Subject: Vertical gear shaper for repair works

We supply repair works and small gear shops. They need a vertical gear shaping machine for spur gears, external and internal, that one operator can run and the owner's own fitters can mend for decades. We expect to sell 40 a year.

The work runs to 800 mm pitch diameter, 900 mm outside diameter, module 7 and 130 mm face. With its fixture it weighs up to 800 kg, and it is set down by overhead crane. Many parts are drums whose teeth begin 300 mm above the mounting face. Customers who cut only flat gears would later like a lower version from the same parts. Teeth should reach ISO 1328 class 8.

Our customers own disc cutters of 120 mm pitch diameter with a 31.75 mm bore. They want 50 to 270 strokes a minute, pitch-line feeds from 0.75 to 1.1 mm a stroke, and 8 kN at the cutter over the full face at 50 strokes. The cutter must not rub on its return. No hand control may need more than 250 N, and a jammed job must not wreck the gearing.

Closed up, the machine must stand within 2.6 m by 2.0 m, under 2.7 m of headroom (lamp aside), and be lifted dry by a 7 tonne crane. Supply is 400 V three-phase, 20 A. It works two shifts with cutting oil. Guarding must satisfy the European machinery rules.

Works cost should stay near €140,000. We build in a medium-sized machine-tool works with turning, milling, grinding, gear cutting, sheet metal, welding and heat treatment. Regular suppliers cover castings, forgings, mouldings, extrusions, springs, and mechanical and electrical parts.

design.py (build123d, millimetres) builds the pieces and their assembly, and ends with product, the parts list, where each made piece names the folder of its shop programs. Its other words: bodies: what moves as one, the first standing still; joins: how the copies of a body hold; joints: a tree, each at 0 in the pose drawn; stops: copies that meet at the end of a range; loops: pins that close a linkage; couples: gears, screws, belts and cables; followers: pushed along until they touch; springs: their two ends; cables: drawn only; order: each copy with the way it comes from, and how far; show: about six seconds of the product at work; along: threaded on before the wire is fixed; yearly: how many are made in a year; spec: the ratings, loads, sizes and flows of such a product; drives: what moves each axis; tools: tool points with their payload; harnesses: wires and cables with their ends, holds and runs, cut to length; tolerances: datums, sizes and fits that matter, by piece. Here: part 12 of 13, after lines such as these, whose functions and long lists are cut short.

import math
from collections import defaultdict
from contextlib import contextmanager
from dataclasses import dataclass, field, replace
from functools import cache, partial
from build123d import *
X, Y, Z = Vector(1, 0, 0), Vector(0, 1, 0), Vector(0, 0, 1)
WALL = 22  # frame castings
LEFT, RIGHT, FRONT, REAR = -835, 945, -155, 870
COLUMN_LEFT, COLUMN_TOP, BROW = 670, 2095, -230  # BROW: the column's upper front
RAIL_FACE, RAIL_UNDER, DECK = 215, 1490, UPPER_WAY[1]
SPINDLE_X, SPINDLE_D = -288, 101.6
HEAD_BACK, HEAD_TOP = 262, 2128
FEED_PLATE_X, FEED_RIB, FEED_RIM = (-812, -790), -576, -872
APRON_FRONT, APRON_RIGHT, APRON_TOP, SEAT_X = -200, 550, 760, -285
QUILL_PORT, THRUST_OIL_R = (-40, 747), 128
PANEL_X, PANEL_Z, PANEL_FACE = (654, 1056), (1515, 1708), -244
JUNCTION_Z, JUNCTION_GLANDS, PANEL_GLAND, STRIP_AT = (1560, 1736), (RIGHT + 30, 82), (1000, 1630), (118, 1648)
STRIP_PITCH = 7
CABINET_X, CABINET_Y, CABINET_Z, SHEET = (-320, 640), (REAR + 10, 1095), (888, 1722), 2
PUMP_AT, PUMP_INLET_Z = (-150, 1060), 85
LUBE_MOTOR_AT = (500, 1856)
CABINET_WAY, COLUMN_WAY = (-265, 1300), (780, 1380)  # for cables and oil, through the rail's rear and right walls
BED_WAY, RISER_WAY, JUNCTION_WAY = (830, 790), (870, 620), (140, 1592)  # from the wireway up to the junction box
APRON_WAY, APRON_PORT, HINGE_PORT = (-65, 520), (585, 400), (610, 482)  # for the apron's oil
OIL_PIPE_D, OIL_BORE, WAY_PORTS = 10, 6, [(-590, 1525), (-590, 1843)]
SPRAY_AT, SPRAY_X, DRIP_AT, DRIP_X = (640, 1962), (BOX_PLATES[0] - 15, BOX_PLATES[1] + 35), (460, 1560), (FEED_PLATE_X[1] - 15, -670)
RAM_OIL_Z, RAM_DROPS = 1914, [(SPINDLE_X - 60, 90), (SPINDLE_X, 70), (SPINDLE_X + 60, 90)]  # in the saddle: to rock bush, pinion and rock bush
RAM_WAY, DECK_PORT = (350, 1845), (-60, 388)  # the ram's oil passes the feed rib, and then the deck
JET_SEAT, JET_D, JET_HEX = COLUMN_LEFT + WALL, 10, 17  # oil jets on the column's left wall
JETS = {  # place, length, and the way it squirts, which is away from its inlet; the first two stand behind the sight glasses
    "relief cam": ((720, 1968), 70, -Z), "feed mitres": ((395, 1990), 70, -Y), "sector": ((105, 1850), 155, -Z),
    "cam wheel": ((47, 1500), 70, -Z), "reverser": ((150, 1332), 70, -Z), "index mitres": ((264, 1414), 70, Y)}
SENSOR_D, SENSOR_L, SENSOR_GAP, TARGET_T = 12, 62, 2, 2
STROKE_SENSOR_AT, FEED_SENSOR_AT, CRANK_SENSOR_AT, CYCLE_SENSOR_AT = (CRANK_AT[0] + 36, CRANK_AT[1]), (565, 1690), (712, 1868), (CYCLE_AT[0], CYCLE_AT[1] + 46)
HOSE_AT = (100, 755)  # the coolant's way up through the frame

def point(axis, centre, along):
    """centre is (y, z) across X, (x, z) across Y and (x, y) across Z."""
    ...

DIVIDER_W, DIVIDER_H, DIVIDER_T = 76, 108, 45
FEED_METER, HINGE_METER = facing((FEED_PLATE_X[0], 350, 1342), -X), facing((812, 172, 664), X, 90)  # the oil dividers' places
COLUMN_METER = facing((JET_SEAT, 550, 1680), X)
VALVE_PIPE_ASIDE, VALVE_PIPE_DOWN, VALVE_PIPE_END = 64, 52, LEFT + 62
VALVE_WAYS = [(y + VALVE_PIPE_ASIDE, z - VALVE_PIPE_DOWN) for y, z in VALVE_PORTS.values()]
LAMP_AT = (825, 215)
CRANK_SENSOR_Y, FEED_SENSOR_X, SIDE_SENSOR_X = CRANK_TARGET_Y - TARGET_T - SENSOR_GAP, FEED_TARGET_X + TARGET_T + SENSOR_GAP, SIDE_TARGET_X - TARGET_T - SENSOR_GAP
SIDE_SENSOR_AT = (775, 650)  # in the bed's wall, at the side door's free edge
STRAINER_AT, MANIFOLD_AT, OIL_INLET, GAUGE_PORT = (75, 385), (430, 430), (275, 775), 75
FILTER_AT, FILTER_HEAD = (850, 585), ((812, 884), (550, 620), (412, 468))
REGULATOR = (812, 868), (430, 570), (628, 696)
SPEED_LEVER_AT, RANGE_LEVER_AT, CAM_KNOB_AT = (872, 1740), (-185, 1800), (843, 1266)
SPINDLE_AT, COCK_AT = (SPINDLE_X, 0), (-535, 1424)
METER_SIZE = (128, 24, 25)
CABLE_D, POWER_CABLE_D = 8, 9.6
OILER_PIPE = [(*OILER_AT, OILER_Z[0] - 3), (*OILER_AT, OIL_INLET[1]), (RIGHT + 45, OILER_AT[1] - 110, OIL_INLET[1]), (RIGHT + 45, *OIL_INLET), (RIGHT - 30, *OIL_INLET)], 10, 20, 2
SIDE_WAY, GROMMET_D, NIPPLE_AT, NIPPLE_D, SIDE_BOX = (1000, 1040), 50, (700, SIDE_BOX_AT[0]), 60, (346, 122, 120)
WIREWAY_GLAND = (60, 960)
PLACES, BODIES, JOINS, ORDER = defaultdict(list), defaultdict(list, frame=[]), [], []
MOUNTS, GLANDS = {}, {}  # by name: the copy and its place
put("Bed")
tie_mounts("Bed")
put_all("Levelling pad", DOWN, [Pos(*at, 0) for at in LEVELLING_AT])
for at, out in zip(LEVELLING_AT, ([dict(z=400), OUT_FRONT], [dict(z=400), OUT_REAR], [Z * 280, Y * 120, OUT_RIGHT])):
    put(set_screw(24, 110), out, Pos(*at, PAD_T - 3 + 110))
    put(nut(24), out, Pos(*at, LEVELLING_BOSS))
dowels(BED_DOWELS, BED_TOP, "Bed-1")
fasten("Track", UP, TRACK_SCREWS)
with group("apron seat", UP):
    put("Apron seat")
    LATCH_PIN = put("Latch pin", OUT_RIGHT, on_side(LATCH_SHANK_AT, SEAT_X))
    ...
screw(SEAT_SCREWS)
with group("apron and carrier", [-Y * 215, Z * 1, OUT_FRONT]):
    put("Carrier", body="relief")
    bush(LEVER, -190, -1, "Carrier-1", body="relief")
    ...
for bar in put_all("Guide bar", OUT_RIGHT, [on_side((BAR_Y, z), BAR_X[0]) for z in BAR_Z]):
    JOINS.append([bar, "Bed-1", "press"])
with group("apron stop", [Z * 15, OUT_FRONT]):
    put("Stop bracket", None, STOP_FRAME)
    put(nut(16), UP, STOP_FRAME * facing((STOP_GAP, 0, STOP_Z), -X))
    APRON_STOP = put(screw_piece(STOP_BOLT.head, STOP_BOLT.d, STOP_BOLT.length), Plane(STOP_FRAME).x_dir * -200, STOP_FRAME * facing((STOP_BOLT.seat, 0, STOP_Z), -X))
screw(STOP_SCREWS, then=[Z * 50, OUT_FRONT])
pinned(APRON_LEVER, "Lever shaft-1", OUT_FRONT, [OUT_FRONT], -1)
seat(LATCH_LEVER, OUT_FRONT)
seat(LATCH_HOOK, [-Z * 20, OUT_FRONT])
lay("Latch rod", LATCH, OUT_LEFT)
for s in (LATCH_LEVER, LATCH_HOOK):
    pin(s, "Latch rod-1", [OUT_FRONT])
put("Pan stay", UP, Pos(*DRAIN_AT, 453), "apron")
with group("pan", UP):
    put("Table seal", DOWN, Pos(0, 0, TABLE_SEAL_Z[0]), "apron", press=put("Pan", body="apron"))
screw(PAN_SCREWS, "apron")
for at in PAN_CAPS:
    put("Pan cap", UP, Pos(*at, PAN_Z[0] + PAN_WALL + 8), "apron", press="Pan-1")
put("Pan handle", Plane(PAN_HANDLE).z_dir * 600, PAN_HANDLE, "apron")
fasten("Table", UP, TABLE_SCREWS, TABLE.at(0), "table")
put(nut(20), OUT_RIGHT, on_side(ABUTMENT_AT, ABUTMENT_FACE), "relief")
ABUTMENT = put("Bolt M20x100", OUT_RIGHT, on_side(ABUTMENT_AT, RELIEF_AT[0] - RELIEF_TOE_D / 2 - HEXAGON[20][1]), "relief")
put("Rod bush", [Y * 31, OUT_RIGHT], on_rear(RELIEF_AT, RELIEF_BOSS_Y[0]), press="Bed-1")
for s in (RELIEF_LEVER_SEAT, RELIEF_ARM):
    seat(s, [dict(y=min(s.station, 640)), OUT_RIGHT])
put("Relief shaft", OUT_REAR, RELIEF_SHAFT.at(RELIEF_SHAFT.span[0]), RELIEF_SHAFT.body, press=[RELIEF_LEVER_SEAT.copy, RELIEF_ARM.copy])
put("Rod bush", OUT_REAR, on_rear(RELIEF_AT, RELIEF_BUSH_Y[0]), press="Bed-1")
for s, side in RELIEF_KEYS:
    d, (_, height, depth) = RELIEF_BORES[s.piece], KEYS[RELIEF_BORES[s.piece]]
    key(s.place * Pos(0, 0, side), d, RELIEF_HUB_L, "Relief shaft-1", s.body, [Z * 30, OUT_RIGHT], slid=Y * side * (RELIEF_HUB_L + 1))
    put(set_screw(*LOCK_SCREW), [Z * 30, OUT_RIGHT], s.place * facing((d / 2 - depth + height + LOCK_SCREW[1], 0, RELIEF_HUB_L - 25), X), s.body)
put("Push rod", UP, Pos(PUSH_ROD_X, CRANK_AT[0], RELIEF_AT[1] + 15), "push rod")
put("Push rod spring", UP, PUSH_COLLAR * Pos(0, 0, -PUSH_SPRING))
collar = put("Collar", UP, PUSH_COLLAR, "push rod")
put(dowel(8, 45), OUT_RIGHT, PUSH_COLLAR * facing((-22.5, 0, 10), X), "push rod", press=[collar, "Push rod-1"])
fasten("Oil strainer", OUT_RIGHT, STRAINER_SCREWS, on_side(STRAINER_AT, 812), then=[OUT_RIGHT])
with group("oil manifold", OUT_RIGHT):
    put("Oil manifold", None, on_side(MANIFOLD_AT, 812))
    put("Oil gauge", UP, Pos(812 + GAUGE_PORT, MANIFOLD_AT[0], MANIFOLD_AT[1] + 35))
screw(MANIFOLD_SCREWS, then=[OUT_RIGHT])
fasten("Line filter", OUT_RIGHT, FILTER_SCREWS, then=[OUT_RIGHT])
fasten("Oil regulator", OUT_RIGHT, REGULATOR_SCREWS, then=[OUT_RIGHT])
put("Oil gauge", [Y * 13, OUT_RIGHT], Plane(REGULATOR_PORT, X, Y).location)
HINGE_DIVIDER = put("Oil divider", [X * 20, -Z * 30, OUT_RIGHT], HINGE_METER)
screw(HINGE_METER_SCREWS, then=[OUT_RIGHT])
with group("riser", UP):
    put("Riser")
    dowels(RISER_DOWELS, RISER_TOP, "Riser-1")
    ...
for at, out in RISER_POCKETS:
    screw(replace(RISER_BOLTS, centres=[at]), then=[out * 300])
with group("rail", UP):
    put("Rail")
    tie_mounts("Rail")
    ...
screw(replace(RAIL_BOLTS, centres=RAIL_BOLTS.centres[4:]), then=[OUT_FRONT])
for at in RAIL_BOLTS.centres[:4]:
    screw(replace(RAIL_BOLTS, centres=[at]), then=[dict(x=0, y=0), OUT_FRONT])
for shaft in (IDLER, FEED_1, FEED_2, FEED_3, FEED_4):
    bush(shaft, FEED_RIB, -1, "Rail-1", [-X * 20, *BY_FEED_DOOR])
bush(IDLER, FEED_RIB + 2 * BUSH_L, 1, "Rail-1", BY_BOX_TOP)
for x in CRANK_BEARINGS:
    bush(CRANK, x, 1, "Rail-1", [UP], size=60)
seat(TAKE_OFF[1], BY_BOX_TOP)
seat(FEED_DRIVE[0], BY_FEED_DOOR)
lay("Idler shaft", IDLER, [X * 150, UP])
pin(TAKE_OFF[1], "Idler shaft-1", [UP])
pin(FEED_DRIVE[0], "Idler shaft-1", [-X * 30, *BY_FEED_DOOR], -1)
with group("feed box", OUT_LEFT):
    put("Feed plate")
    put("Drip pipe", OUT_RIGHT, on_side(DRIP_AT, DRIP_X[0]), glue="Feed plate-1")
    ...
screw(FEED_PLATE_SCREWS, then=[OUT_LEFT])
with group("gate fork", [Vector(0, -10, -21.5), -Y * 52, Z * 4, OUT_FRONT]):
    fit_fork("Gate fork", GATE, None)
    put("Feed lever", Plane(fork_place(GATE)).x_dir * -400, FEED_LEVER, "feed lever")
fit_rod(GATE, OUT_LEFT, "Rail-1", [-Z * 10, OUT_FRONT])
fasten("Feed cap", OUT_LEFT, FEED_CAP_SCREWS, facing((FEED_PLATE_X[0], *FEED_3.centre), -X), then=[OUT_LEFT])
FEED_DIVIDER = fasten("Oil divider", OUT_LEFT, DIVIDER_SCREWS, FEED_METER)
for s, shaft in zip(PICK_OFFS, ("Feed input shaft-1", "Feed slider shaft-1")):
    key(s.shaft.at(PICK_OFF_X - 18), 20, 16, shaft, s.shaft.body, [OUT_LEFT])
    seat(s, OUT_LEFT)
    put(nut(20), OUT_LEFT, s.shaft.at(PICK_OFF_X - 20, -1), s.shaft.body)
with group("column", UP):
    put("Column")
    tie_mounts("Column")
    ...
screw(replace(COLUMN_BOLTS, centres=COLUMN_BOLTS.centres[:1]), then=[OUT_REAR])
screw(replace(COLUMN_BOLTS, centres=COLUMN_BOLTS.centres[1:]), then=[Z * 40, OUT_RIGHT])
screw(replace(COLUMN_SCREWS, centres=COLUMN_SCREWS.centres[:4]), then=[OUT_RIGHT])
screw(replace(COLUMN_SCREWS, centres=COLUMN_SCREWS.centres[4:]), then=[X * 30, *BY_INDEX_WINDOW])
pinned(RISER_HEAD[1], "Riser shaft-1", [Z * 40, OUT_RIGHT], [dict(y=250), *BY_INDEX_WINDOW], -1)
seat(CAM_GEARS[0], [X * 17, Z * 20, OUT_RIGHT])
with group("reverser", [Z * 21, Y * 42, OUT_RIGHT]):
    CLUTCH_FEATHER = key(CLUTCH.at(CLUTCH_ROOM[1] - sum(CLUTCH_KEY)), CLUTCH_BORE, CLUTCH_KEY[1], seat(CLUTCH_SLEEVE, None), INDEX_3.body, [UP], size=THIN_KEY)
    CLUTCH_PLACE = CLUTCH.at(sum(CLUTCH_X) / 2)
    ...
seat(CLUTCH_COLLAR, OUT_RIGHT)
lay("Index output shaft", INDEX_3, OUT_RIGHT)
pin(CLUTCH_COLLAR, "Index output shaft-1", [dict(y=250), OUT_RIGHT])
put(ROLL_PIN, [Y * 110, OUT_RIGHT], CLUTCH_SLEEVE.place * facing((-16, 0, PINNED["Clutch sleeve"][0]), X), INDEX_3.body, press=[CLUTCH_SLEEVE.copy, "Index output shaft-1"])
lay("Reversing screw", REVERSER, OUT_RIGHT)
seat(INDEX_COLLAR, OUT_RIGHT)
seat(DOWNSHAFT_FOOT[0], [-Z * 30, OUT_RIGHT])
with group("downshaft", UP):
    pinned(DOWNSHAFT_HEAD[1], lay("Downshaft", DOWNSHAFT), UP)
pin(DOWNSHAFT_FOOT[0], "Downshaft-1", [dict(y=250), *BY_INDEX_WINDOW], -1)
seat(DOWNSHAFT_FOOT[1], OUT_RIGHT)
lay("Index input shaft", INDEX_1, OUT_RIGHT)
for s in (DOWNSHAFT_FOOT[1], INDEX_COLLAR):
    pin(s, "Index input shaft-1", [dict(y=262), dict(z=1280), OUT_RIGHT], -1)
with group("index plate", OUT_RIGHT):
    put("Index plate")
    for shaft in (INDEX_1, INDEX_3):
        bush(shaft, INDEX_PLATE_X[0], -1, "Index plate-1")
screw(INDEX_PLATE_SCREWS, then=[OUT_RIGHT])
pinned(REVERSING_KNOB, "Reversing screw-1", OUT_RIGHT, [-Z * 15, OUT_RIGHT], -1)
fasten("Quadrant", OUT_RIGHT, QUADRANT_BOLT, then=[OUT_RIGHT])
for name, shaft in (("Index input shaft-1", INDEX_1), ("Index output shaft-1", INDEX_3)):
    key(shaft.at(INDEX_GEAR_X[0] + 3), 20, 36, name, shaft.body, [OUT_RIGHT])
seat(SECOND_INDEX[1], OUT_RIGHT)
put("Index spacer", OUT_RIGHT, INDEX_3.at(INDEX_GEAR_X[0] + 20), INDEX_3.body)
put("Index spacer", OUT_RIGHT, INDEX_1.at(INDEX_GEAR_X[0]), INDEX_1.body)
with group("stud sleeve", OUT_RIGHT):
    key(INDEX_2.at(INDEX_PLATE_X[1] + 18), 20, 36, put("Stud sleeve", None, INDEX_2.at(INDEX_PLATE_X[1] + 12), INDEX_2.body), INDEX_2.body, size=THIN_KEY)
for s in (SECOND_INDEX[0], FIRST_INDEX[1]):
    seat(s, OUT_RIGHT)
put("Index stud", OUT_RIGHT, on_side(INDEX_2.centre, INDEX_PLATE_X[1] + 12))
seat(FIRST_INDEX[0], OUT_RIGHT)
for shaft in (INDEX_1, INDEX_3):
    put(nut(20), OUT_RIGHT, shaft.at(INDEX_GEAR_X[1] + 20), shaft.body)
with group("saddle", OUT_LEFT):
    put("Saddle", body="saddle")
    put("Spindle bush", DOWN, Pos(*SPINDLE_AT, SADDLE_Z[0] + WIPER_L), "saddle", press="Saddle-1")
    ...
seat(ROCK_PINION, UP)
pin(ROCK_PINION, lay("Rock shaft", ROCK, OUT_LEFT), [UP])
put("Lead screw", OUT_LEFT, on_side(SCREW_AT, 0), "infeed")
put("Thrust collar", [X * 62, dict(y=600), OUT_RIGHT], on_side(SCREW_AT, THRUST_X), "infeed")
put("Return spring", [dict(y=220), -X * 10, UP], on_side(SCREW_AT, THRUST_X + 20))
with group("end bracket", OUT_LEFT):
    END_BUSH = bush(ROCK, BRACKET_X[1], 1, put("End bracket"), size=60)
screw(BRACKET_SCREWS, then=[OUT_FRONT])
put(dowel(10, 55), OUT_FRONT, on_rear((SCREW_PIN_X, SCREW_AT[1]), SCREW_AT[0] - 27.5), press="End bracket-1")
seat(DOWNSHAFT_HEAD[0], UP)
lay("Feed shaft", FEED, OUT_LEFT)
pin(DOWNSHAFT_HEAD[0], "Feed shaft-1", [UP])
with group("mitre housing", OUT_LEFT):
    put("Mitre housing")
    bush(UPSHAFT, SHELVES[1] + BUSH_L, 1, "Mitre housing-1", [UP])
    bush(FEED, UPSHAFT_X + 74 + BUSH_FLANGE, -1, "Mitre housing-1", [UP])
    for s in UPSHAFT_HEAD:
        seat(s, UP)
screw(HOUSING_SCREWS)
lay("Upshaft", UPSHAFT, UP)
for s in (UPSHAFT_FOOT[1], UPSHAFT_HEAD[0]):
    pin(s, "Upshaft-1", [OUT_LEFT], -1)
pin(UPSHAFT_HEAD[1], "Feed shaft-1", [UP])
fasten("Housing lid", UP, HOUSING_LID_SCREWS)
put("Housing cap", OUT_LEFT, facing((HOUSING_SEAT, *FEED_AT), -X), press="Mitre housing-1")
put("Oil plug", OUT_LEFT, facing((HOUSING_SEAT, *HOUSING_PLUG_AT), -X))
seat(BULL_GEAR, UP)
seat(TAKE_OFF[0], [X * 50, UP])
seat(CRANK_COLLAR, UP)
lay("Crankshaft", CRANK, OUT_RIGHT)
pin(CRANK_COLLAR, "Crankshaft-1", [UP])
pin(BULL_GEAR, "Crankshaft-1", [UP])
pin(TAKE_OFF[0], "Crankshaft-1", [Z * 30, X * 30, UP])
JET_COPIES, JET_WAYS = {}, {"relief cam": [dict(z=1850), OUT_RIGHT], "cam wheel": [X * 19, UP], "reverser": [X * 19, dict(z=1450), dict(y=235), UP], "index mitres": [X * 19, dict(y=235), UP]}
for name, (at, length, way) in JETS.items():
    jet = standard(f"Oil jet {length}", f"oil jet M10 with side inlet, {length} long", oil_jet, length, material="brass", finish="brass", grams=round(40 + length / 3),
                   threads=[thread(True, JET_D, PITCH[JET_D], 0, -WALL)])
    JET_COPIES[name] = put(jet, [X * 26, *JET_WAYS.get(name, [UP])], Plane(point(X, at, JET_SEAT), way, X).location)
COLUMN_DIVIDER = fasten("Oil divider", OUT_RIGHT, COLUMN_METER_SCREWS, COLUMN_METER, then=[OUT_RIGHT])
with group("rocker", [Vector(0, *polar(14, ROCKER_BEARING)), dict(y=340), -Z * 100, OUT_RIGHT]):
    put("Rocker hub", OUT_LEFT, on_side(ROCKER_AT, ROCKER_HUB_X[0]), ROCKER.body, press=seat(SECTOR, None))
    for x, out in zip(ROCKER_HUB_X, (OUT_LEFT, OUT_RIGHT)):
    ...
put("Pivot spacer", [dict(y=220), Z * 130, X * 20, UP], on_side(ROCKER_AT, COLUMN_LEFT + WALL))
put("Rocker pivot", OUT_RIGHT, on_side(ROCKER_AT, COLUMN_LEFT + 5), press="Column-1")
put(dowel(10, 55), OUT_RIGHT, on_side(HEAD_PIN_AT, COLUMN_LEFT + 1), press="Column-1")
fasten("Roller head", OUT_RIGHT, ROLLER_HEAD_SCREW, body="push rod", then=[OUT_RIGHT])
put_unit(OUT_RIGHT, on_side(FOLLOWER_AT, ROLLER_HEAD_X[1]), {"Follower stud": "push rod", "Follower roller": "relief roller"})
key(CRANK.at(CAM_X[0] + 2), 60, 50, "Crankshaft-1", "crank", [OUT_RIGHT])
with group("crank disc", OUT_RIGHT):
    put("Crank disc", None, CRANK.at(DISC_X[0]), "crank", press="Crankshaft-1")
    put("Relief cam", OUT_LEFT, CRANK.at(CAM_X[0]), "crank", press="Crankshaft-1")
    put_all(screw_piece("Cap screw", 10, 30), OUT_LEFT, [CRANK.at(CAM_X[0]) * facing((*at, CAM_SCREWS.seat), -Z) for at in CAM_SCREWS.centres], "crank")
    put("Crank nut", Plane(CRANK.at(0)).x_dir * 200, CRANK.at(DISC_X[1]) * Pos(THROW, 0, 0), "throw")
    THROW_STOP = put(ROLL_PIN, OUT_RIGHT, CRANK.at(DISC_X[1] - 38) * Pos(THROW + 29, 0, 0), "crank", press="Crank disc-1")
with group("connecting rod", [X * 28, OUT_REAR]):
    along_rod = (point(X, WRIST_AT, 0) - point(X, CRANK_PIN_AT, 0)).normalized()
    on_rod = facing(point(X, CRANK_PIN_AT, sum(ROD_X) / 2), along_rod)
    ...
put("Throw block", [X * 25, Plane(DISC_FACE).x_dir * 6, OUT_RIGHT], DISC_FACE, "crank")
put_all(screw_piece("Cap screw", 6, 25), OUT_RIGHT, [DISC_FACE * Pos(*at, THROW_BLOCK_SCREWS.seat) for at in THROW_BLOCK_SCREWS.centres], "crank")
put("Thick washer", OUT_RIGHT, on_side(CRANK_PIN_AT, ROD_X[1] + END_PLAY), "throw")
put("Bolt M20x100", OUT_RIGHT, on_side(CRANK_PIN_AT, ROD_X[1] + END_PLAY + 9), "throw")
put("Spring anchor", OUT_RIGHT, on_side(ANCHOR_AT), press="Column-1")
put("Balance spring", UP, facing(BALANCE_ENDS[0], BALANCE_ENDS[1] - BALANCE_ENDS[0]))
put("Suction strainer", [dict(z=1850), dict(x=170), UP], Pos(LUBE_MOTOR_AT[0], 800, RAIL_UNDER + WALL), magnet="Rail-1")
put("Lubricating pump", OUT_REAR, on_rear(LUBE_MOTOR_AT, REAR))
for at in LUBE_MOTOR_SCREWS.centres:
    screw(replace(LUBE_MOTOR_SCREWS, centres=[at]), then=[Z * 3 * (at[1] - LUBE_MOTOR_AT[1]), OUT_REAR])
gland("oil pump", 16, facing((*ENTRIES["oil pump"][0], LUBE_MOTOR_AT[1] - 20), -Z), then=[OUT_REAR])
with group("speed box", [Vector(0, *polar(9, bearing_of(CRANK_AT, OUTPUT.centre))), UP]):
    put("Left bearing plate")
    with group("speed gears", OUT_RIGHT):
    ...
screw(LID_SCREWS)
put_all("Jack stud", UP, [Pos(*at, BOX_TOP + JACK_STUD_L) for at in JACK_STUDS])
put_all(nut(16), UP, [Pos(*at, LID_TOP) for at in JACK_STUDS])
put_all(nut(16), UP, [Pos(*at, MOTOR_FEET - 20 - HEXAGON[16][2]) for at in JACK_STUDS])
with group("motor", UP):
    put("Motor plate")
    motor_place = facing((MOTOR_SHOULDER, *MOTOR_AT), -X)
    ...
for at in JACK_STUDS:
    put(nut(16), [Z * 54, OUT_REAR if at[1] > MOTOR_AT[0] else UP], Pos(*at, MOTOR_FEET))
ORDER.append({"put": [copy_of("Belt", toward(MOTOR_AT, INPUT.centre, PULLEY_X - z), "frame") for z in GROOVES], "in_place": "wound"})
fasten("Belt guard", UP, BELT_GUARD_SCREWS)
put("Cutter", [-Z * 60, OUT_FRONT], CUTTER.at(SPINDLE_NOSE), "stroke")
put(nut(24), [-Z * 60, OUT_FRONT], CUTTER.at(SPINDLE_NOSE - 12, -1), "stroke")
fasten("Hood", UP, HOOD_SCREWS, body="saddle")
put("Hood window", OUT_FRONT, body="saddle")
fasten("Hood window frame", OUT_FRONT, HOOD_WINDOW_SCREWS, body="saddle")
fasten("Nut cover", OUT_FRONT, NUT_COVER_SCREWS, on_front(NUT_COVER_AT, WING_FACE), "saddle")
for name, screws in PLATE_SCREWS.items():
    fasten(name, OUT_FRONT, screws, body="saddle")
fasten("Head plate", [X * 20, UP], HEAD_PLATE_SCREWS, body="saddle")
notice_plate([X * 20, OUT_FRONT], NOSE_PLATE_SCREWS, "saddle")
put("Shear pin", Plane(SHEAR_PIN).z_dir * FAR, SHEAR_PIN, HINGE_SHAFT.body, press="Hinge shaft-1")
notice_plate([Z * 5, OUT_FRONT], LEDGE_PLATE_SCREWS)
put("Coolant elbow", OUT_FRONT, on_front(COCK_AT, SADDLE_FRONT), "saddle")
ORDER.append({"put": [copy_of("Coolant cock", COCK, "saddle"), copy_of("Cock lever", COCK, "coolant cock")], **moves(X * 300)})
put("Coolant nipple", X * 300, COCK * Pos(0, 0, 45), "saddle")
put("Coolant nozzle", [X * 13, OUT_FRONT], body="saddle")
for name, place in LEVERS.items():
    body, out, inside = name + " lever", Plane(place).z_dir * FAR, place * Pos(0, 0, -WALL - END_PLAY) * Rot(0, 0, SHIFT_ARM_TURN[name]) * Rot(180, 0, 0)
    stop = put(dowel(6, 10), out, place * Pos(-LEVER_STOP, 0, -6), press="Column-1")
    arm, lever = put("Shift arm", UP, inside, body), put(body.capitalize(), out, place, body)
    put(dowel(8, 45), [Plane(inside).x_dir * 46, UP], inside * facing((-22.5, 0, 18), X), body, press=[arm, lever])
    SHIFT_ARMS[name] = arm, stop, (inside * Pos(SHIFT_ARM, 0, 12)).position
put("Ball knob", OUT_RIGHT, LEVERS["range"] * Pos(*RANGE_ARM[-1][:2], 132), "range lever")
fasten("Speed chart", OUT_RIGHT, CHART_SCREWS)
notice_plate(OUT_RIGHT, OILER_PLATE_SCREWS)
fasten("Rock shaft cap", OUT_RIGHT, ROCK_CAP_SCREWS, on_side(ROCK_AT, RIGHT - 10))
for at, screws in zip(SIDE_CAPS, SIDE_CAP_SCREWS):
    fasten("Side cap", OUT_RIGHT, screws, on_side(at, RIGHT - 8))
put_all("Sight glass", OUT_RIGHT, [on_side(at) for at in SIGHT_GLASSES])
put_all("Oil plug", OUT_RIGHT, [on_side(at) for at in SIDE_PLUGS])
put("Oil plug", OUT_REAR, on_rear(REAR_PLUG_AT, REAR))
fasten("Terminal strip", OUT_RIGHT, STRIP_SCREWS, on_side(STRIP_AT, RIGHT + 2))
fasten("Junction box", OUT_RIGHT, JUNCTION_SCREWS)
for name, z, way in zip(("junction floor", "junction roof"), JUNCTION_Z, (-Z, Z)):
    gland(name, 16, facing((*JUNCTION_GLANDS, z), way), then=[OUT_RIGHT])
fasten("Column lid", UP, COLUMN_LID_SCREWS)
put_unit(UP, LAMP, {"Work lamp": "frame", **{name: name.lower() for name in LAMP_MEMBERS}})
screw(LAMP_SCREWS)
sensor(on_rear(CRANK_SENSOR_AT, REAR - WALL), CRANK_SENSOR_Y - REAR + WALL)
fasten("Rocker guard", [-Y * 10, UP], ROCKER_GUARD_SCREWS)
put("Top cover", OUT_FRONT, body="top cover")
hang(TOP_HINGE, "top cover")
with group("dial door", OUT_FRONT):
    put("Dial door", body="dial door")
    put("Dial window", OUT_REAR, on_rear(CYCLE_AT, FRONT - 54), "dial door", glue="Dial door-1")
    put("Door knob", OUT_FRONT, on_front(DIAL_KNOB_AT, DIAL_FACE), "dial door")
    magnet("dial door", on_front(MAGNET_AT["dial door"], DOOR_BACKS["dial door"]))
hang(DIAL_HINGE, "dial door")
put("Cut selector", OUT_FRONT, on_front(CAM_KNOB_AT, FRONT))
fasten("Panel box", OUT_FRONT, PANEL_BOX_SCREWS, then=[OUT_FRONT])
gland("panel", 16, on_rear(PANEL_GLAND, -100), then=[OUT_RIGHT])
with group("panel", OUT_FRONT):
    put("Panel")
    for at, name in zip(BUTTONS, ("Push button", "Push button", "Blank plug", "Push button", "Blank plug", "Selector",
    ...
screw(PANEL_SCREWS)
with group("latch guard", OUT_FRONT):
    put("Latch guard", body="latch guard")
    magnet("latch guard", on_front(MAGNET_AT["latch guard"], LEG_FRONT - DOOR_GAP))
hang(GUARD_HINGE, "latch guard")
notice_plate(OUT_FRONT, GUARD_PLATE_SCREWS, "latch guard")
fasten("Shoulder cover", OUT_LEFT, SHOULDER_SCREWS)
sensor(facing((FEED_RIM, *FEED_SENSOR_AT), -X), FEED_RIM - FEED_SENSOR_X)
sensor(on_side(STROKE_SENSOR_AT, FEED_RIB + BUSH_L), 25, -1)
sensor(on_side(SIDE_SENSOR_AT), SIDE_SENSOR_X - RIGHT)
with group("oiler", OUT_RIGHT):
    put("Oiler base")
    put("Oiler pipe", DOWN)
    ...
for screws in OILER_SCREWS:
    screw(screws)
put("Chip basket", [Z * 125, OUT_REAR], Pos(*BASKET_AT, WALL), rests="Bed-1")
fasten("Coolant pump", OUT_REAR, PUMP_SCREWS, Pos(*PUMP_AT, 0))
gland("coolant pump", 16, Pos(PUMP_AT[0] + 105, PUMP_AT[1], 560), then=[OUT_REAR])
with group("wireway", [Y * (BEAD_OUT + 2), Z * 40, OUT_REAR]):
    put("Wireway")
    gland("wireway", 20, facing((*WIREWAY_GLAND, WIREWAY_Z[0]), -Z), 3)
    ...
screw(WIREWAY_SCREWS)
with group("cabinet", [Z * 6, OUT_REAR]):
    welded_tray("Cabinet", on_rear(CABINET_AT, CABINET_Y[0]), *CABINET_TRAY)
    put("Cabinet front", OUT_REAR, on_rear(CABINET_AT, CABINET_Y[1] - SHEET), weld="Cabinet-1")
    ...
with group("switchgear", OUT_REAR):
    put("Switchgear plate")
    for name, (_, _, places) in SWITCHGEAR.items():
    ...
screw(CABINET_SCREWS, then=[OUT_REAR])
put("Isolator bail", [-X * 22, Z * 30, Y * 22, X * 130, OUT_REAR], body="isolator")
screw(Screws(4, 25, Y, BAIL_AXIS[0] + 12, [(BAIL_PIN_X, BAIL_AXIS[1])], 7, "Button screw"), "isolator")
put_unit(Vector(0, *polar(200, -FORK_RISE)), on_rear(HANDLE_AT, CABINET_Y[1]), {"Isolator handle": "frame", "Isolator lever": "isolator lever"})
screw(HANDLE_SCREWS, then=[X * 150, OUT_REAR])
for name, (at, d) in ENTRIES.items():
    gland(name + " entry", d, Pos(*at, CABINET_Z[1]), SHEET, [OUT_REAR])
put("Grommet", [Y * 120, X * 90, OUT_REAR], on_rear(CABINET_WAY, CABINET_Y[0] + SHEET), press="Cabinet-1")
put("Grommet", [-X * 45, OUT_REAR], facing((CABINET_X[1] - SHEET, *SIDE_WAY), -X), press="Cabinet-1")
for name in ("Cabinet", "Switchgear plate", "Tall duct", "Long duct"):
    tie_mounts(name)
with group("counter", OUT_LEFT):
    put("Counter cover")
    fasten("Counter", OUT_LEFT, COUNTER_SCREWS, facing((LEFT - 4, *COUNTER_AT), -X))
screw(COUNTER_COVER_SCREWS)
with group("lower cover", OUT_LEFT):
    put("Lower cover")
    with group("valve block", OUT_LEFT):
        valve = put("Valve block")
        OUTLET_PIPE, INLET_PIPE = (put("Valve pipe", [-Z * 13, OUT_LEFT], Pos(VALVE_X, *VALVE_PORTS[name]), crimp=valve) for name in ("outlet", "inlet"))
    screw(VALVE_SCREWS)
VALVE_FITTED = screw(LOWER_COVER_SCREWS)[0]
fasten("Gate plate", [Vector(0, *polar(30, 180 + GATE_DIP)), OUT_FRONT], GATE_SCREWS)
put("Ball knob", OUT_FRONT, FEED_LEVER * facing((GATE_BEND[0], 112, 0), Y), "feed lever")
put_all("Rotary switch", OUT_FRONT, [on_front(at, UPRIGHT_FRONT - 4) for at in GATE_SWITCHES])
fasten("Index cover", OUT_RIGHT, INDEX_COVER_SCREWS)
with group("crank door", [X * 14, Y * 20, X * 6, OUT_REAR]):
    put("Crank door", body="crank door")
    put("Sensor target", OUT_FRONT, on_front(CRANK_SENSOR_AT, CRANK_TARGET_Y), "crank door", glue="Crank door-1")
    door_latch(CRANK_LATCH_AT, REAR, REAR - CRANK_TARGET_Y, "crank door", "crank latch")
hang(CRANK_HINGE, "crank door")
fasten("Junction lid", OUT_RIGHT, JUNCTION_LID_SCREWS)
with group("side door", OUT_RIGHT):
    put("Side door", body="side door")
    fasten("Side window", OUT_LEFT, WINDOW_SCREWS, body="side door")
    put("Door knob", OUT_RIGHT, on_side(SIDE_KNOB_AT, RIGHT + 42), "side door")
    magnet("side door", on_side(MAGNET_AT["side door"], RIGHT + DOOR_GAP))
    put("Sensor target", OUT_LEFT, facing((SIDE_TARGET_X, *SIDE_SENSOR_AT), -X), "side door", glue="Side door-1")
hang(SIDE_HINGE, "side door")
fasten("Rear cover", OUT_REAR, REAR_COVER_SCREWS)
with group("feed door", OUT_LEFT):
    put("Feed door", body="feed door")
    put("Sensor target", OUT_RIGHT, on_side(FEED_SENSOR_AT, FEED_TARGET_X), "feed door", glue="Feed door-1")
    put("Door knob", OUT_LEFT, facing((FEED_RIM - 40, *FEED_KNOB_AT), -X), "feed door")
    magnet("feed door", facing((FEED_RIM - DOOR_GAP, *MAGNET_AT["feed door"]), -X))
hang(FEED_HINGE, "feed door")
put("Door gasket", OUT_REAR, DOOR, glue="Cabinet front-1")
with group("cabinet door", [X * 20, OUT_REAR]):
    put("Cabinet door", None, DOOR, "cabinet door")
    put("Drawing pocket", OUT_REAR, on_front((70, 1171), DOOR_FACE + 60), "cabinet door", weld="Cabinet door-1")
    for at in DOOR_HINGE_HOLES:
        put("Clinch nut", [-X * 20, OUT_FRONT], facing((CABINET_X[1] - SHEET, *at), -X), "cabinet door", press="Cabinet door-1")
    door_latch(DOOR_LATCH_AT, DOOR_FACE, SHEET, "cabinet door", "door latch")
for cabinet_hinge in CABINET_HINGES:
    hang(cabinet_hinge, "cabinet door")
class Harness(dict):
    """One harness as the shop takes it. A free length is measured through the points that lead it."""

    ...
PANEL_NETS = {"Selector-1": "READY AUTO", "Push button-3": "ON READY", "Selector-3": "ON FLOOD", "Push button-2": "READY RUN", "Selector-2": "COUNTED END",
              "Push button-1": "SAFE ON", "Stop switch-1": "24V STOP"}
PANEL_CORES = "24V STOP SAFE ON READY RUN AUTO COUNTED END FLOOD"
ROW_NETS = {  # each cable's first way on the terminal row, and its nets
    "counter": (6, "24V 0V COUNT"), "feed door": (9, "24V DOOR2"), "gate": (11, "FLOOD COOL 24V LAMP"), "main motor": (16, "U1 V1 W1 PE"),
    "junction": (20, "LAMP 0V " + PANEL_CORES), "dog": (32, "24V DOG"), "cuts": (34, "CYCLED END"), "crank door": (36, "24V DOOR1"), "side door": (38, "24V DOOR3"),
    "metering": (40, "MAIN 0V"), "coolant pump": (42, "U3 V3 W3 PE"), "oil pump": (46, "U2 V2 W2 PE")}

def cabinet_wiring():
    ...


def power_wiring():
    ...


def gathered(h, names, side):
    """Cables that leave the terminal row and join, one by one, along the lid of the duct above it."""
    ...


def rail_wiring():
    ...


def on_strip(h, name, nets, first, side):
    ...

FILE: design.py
def column_wiring():
    h, (x, y) = Harness("Column"), WIREWAY_GLAND
    h.end("pump", "Coolant pump-1", "screw", GLANDS["coolant pump"][1].origin - Z * 40, Z, ROW_NETS["coolant pump"][1], X, 3.2)
    h.end("solenoids", "Oil manifold-1", "lead", (872, MANIFOLD_AT[0] + 96, MANIFOLD_AT[1] + 55), Y, ROW_NETS["metering"][1])
    h.end("door", "Sensor-2", "lead", (CRANK_SENSOR_AT[0], CRANK_SENSOR_Y - SENSOR_L, CRANK_SENSOR_AT[1]), -Y, ROW_NETS["crank door"][1])
    h.end("side", "Sensor-5", "lead", (SIDE_SENSOR_X - SENSOR_L, *SIDE_SENSOR_AT), -X, ROW_NETS["side door"][1])
    h.end("cycle", "Sensor-1", "lead", (CYCLE_SENSOR_AT[0], FRONT + SENSOR_L - 18, CYCLE_SENSOR_AT[1]), Y, ROW_NETS["dog"][1])
    h.end("selector", "Cut selector-1", "screw", (CAM_KNOB_AT[0], FRONT + 20, CAM_KNOB_AT[1]), Y, ROW_NETS["cuts"][1], X)
    h.end("box", "Terminal strip-1", "screw", (RIGHT + 18, *STRIP_AT), X, ROW_NETS["junction"][1], Y, STRIP_PITCH)
    h.end("jacket", None, "strip", (RIGHT + 10, *JUNCTION_WAY), X, ROW_NETS["junction"][1])
    wireway, bed, foot = h.fork((*NIPPLE_AT, 830), Z), h.fork((855, 715, 818), Y), h.fork((908, 630, 1320), Z)
    roof, dial = h.fork((900, 250, 1508), Y), h.fork((908, 10, 1508), Y)
    h.run(gathered(h, ("junction", "dog", "cuts", "crank door", "side door", "metering", "coolant pump"), 1), (552, 987, 1003), h.tie("duct right", 21), slack=3, cover="ties")
    h.run("duct right", (CABINET_X[1], *SIDE_WAY), (700, 985, 1010), wireway,
          (730, 965, 770), (BED_WAY[0] - 10, 910, BED_WAY[1] - 5), (BED_WAY[0], 855, BED_WAY[1]), h.tie("bed roof", 19), bed, (RISER_WAY[0], RISER_WAY[1] + 15, 820),
          (*RISER_WAY, 900), (*RISER_WAY, 1150), h.tie("column foot", 17), cover="ties")
    h.run("column foot", foot, (905, 600, 1470), (902, 520, 1512), h.tie("index roof", 16), roof, dial,
          (912, -60, 1480), h.tie("dial", 5.6), (890, -70, 1290), (CAM_KNOB_AT[0], -100, CAM_KNOB_AT[1]), "selector")
    h.run(wireway, (660, y, 745), (x + 160, y, 740), (x + 50, y, 785), (x + 3, y, 765), h.gland("wireway"),
          (x - 15, y + 15, 640), (-20, 1035, 650), h.gland("coolant pump"), "pump")
    h.run(bed, (895, 640, 805), h.tie("solenoid lead", 5.6), (912, 598, 550), (885, 575, 490), "solenoids", slack=8)
    h.run(bed, (858, 672, 794), (860, 656, 735), (861, 682, 677), (866, 742, 656), "side", slack=8)
    h.run(foot, (880, 700, 1400), (740, 772, 1440), h.tie("crank door", 5), (702, 760, 1800), (708, 765, 1860), "door")
    h.run(roof, (880, 170, 1530), (885, *JUNCTION_WAY), "jacket")
    h.run("jacket", (RIGHT + 50, *JUNCTION_WAY), (RIGHT + 50, *STRIP_AT), "box", dressed=True)
    h.run(dial, (870, -45, 1490), (CYCLE_SENSOR_AT[0], -75, CYCLE_SENSOR_AT[1]), "cycle")
    for name, stop, size, d, amps in (("coolant pump", "pump", 1.5, CABLE_D, 1.1), ("metering", "solenoids", 0.75, 5.6, 1.7), ("crank door", "door", 0.5, 5, 0.2), ("side door", "side", 0.5, 5, 0.2),
                                      ("dog", "cycle", 0.5, 5, 0.2), ("cuts", "selector", 0.75, 5.6, 0.2), ("junction", "jacket", 0.75, 10.2, 1.7)):
        h.cable(size, d, "row " + name, stop, amps)
    h.link_up("jacket", "box")

    h = Harness("Lamp", "Work lamp-1")
    h.end("lamp", "Work lamp-1", "lead", (LAMP_AT[0], LAMP_AT[1] - 15, COLUMN_TOP + 26), -Y, "LAMP 0V")
    h.run("lamp", (855, 155, 2118), (935, 135, 2116), (957, 95, 1999), (958, 30, 1900), h.gland("junction roof"), (968, 82, 1695), on_strip(h, "box", "LAMP 0V", 0, 1), slack=3)
    h.cable(1.5, CABLE_D, "box", "lamp", 1.7)

    h, lane = Harness("Panel", GLANDS["panel"][0]), (PANEL_FACE + 68, PANEL_GLAND[1])
    last = h.end("jacket", None, "strip", (PANEL_GLAND[0], -125, PANEL_GLAND[1]), -Y, PANEL_CORES)
    h.run(on_strip(h, "box", PANEL_CORES, 2, -1), (960, 122, 1605), (975, 84, 1592), h.gland("junction floor"), (980, 35, 1490), (990, -20, 1560), (998, -45, 1622), h.gland("panel"), last)
    for copy, nets in PANEL_NETS.items():
        name, number = copy.split("-")
        x, _, z = PLACES[name][int(number) - 1].position
        inward = Z * math.copysign(1, lane[1] - z)
        h.end(copy, copy, "screw", Vector(x, PANEL_FACE + 44, z) + inward * 20, inward, nets, X, 12)
        if abs(x + 25 - h.places[last].X) > 1 and x < PANEL_GLAND[0]:
            h.run(last, *([(PANEL_GLAND[0] - 10, *lane)] if last == "jacket" else []), last := h.fork((x + 25, *lane), X), dressed=True)
        h.run(last, (x, PANEL_FACE + 50, lane[1]), copy, dressed=True)
    h.cable(0.5, CABLE_D, "box", "jacket", 1)
    h.link_up("jacket", *PANEL_NETS)


def oil_lines():
    """The motor pump floods the gears from the rail's sump. The jar feeds the metering pumps, which serve the apron, the divider, the hinge and the column."""
    (x, z), (manifold_y, manifold_z), face = LUBE_MOTOR_AT, MANIFOLD_AT, FEED_PLATE_X[0] - 22
    h = Harness("Suction", "Lubricating pump-1")
    h.run(h.end("pump", "Lubricating pump-1", "fitting", (x, 800, z - 45), -Z), h.end("sump", "Suction strainer-1", "fitting", (x, 800, RAIL_UNDER + WALL + 50), Z))
    h.hose(16, 12, "sump", "pump")

    h = Harness("Flood", "Lubricating pump-1")
    h.run(h.end("pump", "Lubricating pump-1", "fitting", (x - 45, 800, z), -X), (400, 790, 1870), (350, 660, 1950), h.end("pipe", "Spray pipe-1", "fitting", (SPRAY_X[1], *SPRAY_AT), X), slack=45)
    h.hose(10, 8, "pump", "pipe")

    for name, start, way, stop in (
            ("Jar", ("Oiler pipe-1", OILER_PIPE[0][-1], -X), [(888, 262, 762), (895, 130, 690), (860, 78, 580)], ("Oil strainer-1", (850, STRAINER_AT[0], STRAINER_AT[1] + 100), Z)),
            ("Strainer", ("Oil strainer-1", (845, STRAINER_AT[0] + 100, STRAINER_AT[1]), Y), [(840, 255, 400)], ("Oil manifold-1", (835, manifold_y - 100, manifold_z), -Y))):
        h = Harness(name + " oil")
        h.run(h.end("from", start[0], "fitting", *start[1:]), *way, h.end("to", stop[0], "fitting", *stop[1:]))
        h.hose(10, 8, "from", "to")

    x, z = APRON_PORT
    for k, (port, out, lead) in enumerate((((APRON_RIGHT, *QUILL_PORT), X, [(715, -85, 560), (680, -70, 645), (625, -50, 725)]), ((x, 28, z), -Y, [(722, -85, z + 70), (670, -90, z + 5), (605, -55, z)]))):
        h, way = Harness(f"Apron oil {k + 1}"), (APRON_WAY[0] - 5, APRON_WAY[1] + 7 - 14 * k)
        h.run(h.end("pump", "Oil manifold-1", "fitting", (826, manifold_y - 10 - 30 * k, manifold_z - 35), -Z), (824, 385 - 25 * k, 318 + 15 * k), (822, 300, 322 + 18 * k),
              (821, 258 - 18 * k, 420), (822, 215, 545 - 35 * k), h.tie(f"apron hose {k + 1}", 10),
              (850, -10, way[1] + 15), (830, *way), (760, *way), *lead, h.end("port", "Apron-1", "fitting", port, out), cover="black braid")
        h.hose(10, 6, "pump", "port", of="reinforced PU")

    h, (x, z), way = Harness("Hinge oil"), HINGE_PORT, (APRON_WAY[0] + 8, APRON_WAY[1])
    h.run(h.end("meter", HINGE_DIVIDER, "fitting", (832, HINGE_METER.position.Y - DIVIDER_H / 2, 664), -Y), (835, 40, 655), (865, -25, 590), (845, way[0], way[1] + 12), (812, *way), (760, *way),
          (705, -60, z + 12), (640, -50, z), h.end("port", "Apron-1", "fitting", (x, 37, z), -Y), cover="black braid")
    h.hose(8, 5, "meter", "port", of="reinforced PU")
    for name, start, way, stop in (
            ("Filter", ("Line filter-1", (FILTER_HEAD[0][1], FILTER_AT[1], 435), X), [(920, 592, 465), (918, 606, 550), (885, 620, 630), (852, 612, 658)], ("Oil regulator-1", (845, REGULATOR[1][1], 662), Y)),
            ("Regulator", ("Oil regulator-1", (832, REGULATOR[1][0], 678), -Y), [], (HINGE_DIVIDER, (832, HINGE_METER.position.Y + DIVIDER_H / 2, 678), Y))):
        h = Harness(name + " oil")
        h.run(h.end("from", start[0], "fitting", *start[1:]), *way, h.end("to", stop[0], "fitting", *stop[1:]))
        h.hose(6, 4, "from", "to", of="PA12")
    h, (_, y, z) = Harness("Column oil"), COLUMN_METER.position
    front, low, high = y - DIVIDER_W / 2, z - DIVIDER_H / 2, z + DIVIDER_H / 2
    h.run(h.end("regulator", "Oil regulator-1", "fitting", (850, 550, REGULATOR[2][1]), Z), (858, 575, 770), (RISER_WAY[0] - 2, RISER_WAY[1] - 20, 840), (RISER_WAY[0] - 2, RISER_WAY[1] - 20, 1150),
          (830, 580, 1280), (730, 562, 1400), h.tie("meter feed", 6), h.end("meter", COLUMN_DIVIDER, "fitting", (JET_SEAT + 15, 555, low), -Z))
    h.hose(6, 4, "regulator", "meter", of="PA12")
    h, x = Harness("Column jets"), JET_SEAT + 12
    jets = {name: h.end(name, JET_COPIES[name], "fitting", point(X, at, x) - way * JET_HEX / 2, -way) for name, (at, _, way) in JETS.items()}
    outlets = {name: h.end("to " + name, COLUMN_DIVIDER, "fitting", (x, y, z), out) for name, (y, z, out) in {
        "relief cam": (572, high, Z), "feed mitres": (550, high, Z), "sector": (528, high, Z),
        "cam wheel": (front, low + 52, -Y), "reverser": (front, low + 40, -Y), "index mitres": (front, low + 8, -Y)}.items()}
    h.run(outlets["relief cam"], (x, 585, 1785), h.tie("cam jet", 4), (x, 645, 1960), (x, 680, 2030), (x, 715, 2025), jets["relief cam"])
    h.run(outlets["feed mitres"], (x, 540, 1810), h.tie("mitre jet", 4), (x, 500, 1950), (x, 455, 1988), jets["feed mitres"])
    h.run(outlets["sector"], (x, 515, 1785), (x, 470, 1792), h.tie("sector jet", 4), h.tie("sector jet 2", 4), (x, 182, 1830), (x, 160, 1900), (x, 115, 1908), jets["sector"])
    low_jets, parting = h.fork((x, 440, 1610), Y), h.fork((x, 195, 1560), Y)
    h.run(low_jets, h.tie("low jets", 8), (x, 315, 1580), h.tie("low jets 2", 8), parting)
    for name, lead in (("cam wheel", [(x, 130, 1570), (x, 65, 1565)]), ("reverser", [(x, 168, 1530), (x, 165, 1450)]), ("index mitres", [(x + 10, 170, 1530), (x + 10, 180, 1450), (x, 210, 1416)])):
        h.run(outlets[name], (x, 475, h.places[outlets[name]].Z - 8), low_jets)
        h.run(parting, *lead, jets[name])
    for name in JETS:
        h.hose(4, 2.5, outlets[name], jets[name], of="PA12")
    inlet, outlet = ((VALVE_PIPE_END, *at) for at in VALVE_WAYS)
    h = Harness("Valve oil", VALVE_FITTED)
    h.run(h.end("pump", "Oil manifold-1", "fitting", (823, manifold_y + 30, manifold_z + 35), Z), (819, 475, 535), (820, 540, 590), (822, 605, 625), h.tie("bed oil", 6), (RISER_WAY[0] - 18, RISER_WAY[1] - 8, 840),
          (RISER_WAY[0] - 18, RISER_WAY[1] - 8, 1150), (800, 770, 1330), (COLUMN_LEFT, *COLUMN_WAY), h.tie("oil right", 6), h.tie("oil middle", 6), (-520, 815, 1370), (-665, 778, 1290),
          h.end("valve", INLET_PIPE, "fitting", inlet, X))
    h.hose(6, 4, "pump", "valve", of="PA12")
    h = Harness("Divider oil", VALVE_FITTED)
    h.run(h.end("valve", OUTLET_PIPE, "fitting", outlet, X), (-715, 796, 1315), (-705, 800, 1240), (-765, 790, 1182), h.tie("oil left", 6), (-785, 665, 1185), (-750, 635, 1215),
          (-755, 570, 1228), (-830, 500, 1235), (face, 370, 1232), h.end("divider", FEED_DIVIDER, "fitting", (face, 345, 1288), -Z))
    h.hose(6, 4, "valve", "divider", of="PA12")
    h = Harness("Way oil")
    under, over, front = h.fork((-750, 420, 1228), Y), h.fork((-756, 600, 1460), Z), h.fork((-655, 390, 1850), Y)
    h.run(under, (-752, 570, 1250), h.tie("drips", 9), over, (-720, 600, 1720), (-665, 540, 1845), h.tie("deck", 8), front)
    lower, upper = (h.end(name, "Rail-1", "fitting", (x, RAIL_FACE + WALL, z), Y) for name, (x, z) in zip(("lower way", "upper way"), WAY_PORTS))
    h.run(front, (-600, 290, 1845), upper)
    h.run(front, (-640, 300, 1820), h.tie("rail front", 4), (-650, 262, 1560), (WAY_PORTS[0][0], 262, WAY_PORTS[0][1]), lower)
    h.run(over, (-720, 580, 1560), (-640, 530, 1570), (-632, *DRIP_AT), drip := h.end("gears", "Drip pipe-1", "fitting", (DRIP_X[1], *DRIP_AT), X))
    ram = h.end("ram", "Rail-1", "fitting", (*DECK_PORT, DECK - WALL), -Z)
    h.run(front, (-635, RAM_WAY[0] + 5, RAM_WAY[1]), (FEED_RIB, *RAM_WAY), h.tie("ram feed", 4, after="Lubricating pump-1"), (DECK_PORT[0] - 60, DECK_PORT[1] - 5, 1815), (DECK_PORT[0] - 10, DECK_PORT[1], 1815), ram)
    for k, (y, z, out, stop) in enumerate(((404, 1356, Y, drip), (294, 1356, -Y, lower), (294, 1312, -Y, upper), (404, 1312, Y, ram))):
        outlet = h.end(f"outlet {k + 1}", FEED_DIVIDER, "fitting", (face, y, z), out)
        h.run(outlet, (face - 6 * k, y + out.Y * 20, z - 25), (face - 6 * k, y + out.Y * 10, 1245), (-790, y + 20, 1228), under)
        h.hose(4, 2.5, outlet, stop, of="PA12")

    h, (x, y) = Harness("Ram oil"), DECK_PORT  # a loop on the deck follows the saddle
    inlet = Vector(SPINDLE_X + METER_SIZE[0] / 2, HEAD_BACK + METER_SIZE[2] - 7, RAM_OIL_Z)
    h.run(h.end("deck", "Rail-1", "fitting", (x, y, DECK - 1), Z), (x + 12, y + 3, 1930), h.tie("ram loop", 6), (175, y + 5, 1915), (230, 337, 1910), (175, inlet.Y + 3, 1905),
          h.end("meter", "Ram oil meter-1", "fitting", inlet, X))
    h.hose(6, 3, "deck", "meter", of="reinforced PU")


def coolant_line():
    h = Harness("Coolant")
    h.run(h.end("pump", "Coolant pump-1", "fitting", (PUMP_AT[0] + 215, PUMP_AT[1] - 40, 205), Z), (70, 990, 320), (80, REAR, 420), (*HOSE_AT, 640), (*HOSE_AT, 1180),
          (120, 720, 1320), h.tie("window", 20), (110, 460, 1345), (0, 405, 1440), (-80, 400, 1468), h.tie("hose hanger", 20),
          (-285, 405, 1445), (-365, 400, 1270), (-450, 300, 1195), (COCK_AT[0] + 15, 230, 1325), (COCK_AT[0], 170, COCK_AT[1]),
          h.end("saddle", "Hose coupling-1", "fitting", (COCK_AT[0], 98, COCK_AT[1]), Y), cover="black braid")
    h.hose(20, 14, "pump", "saddle")


for lay_out in (cabinet_wiring, power_wiring, rail_wiring, column_wiring, oil_lines, coolant_line):
    lay_out()
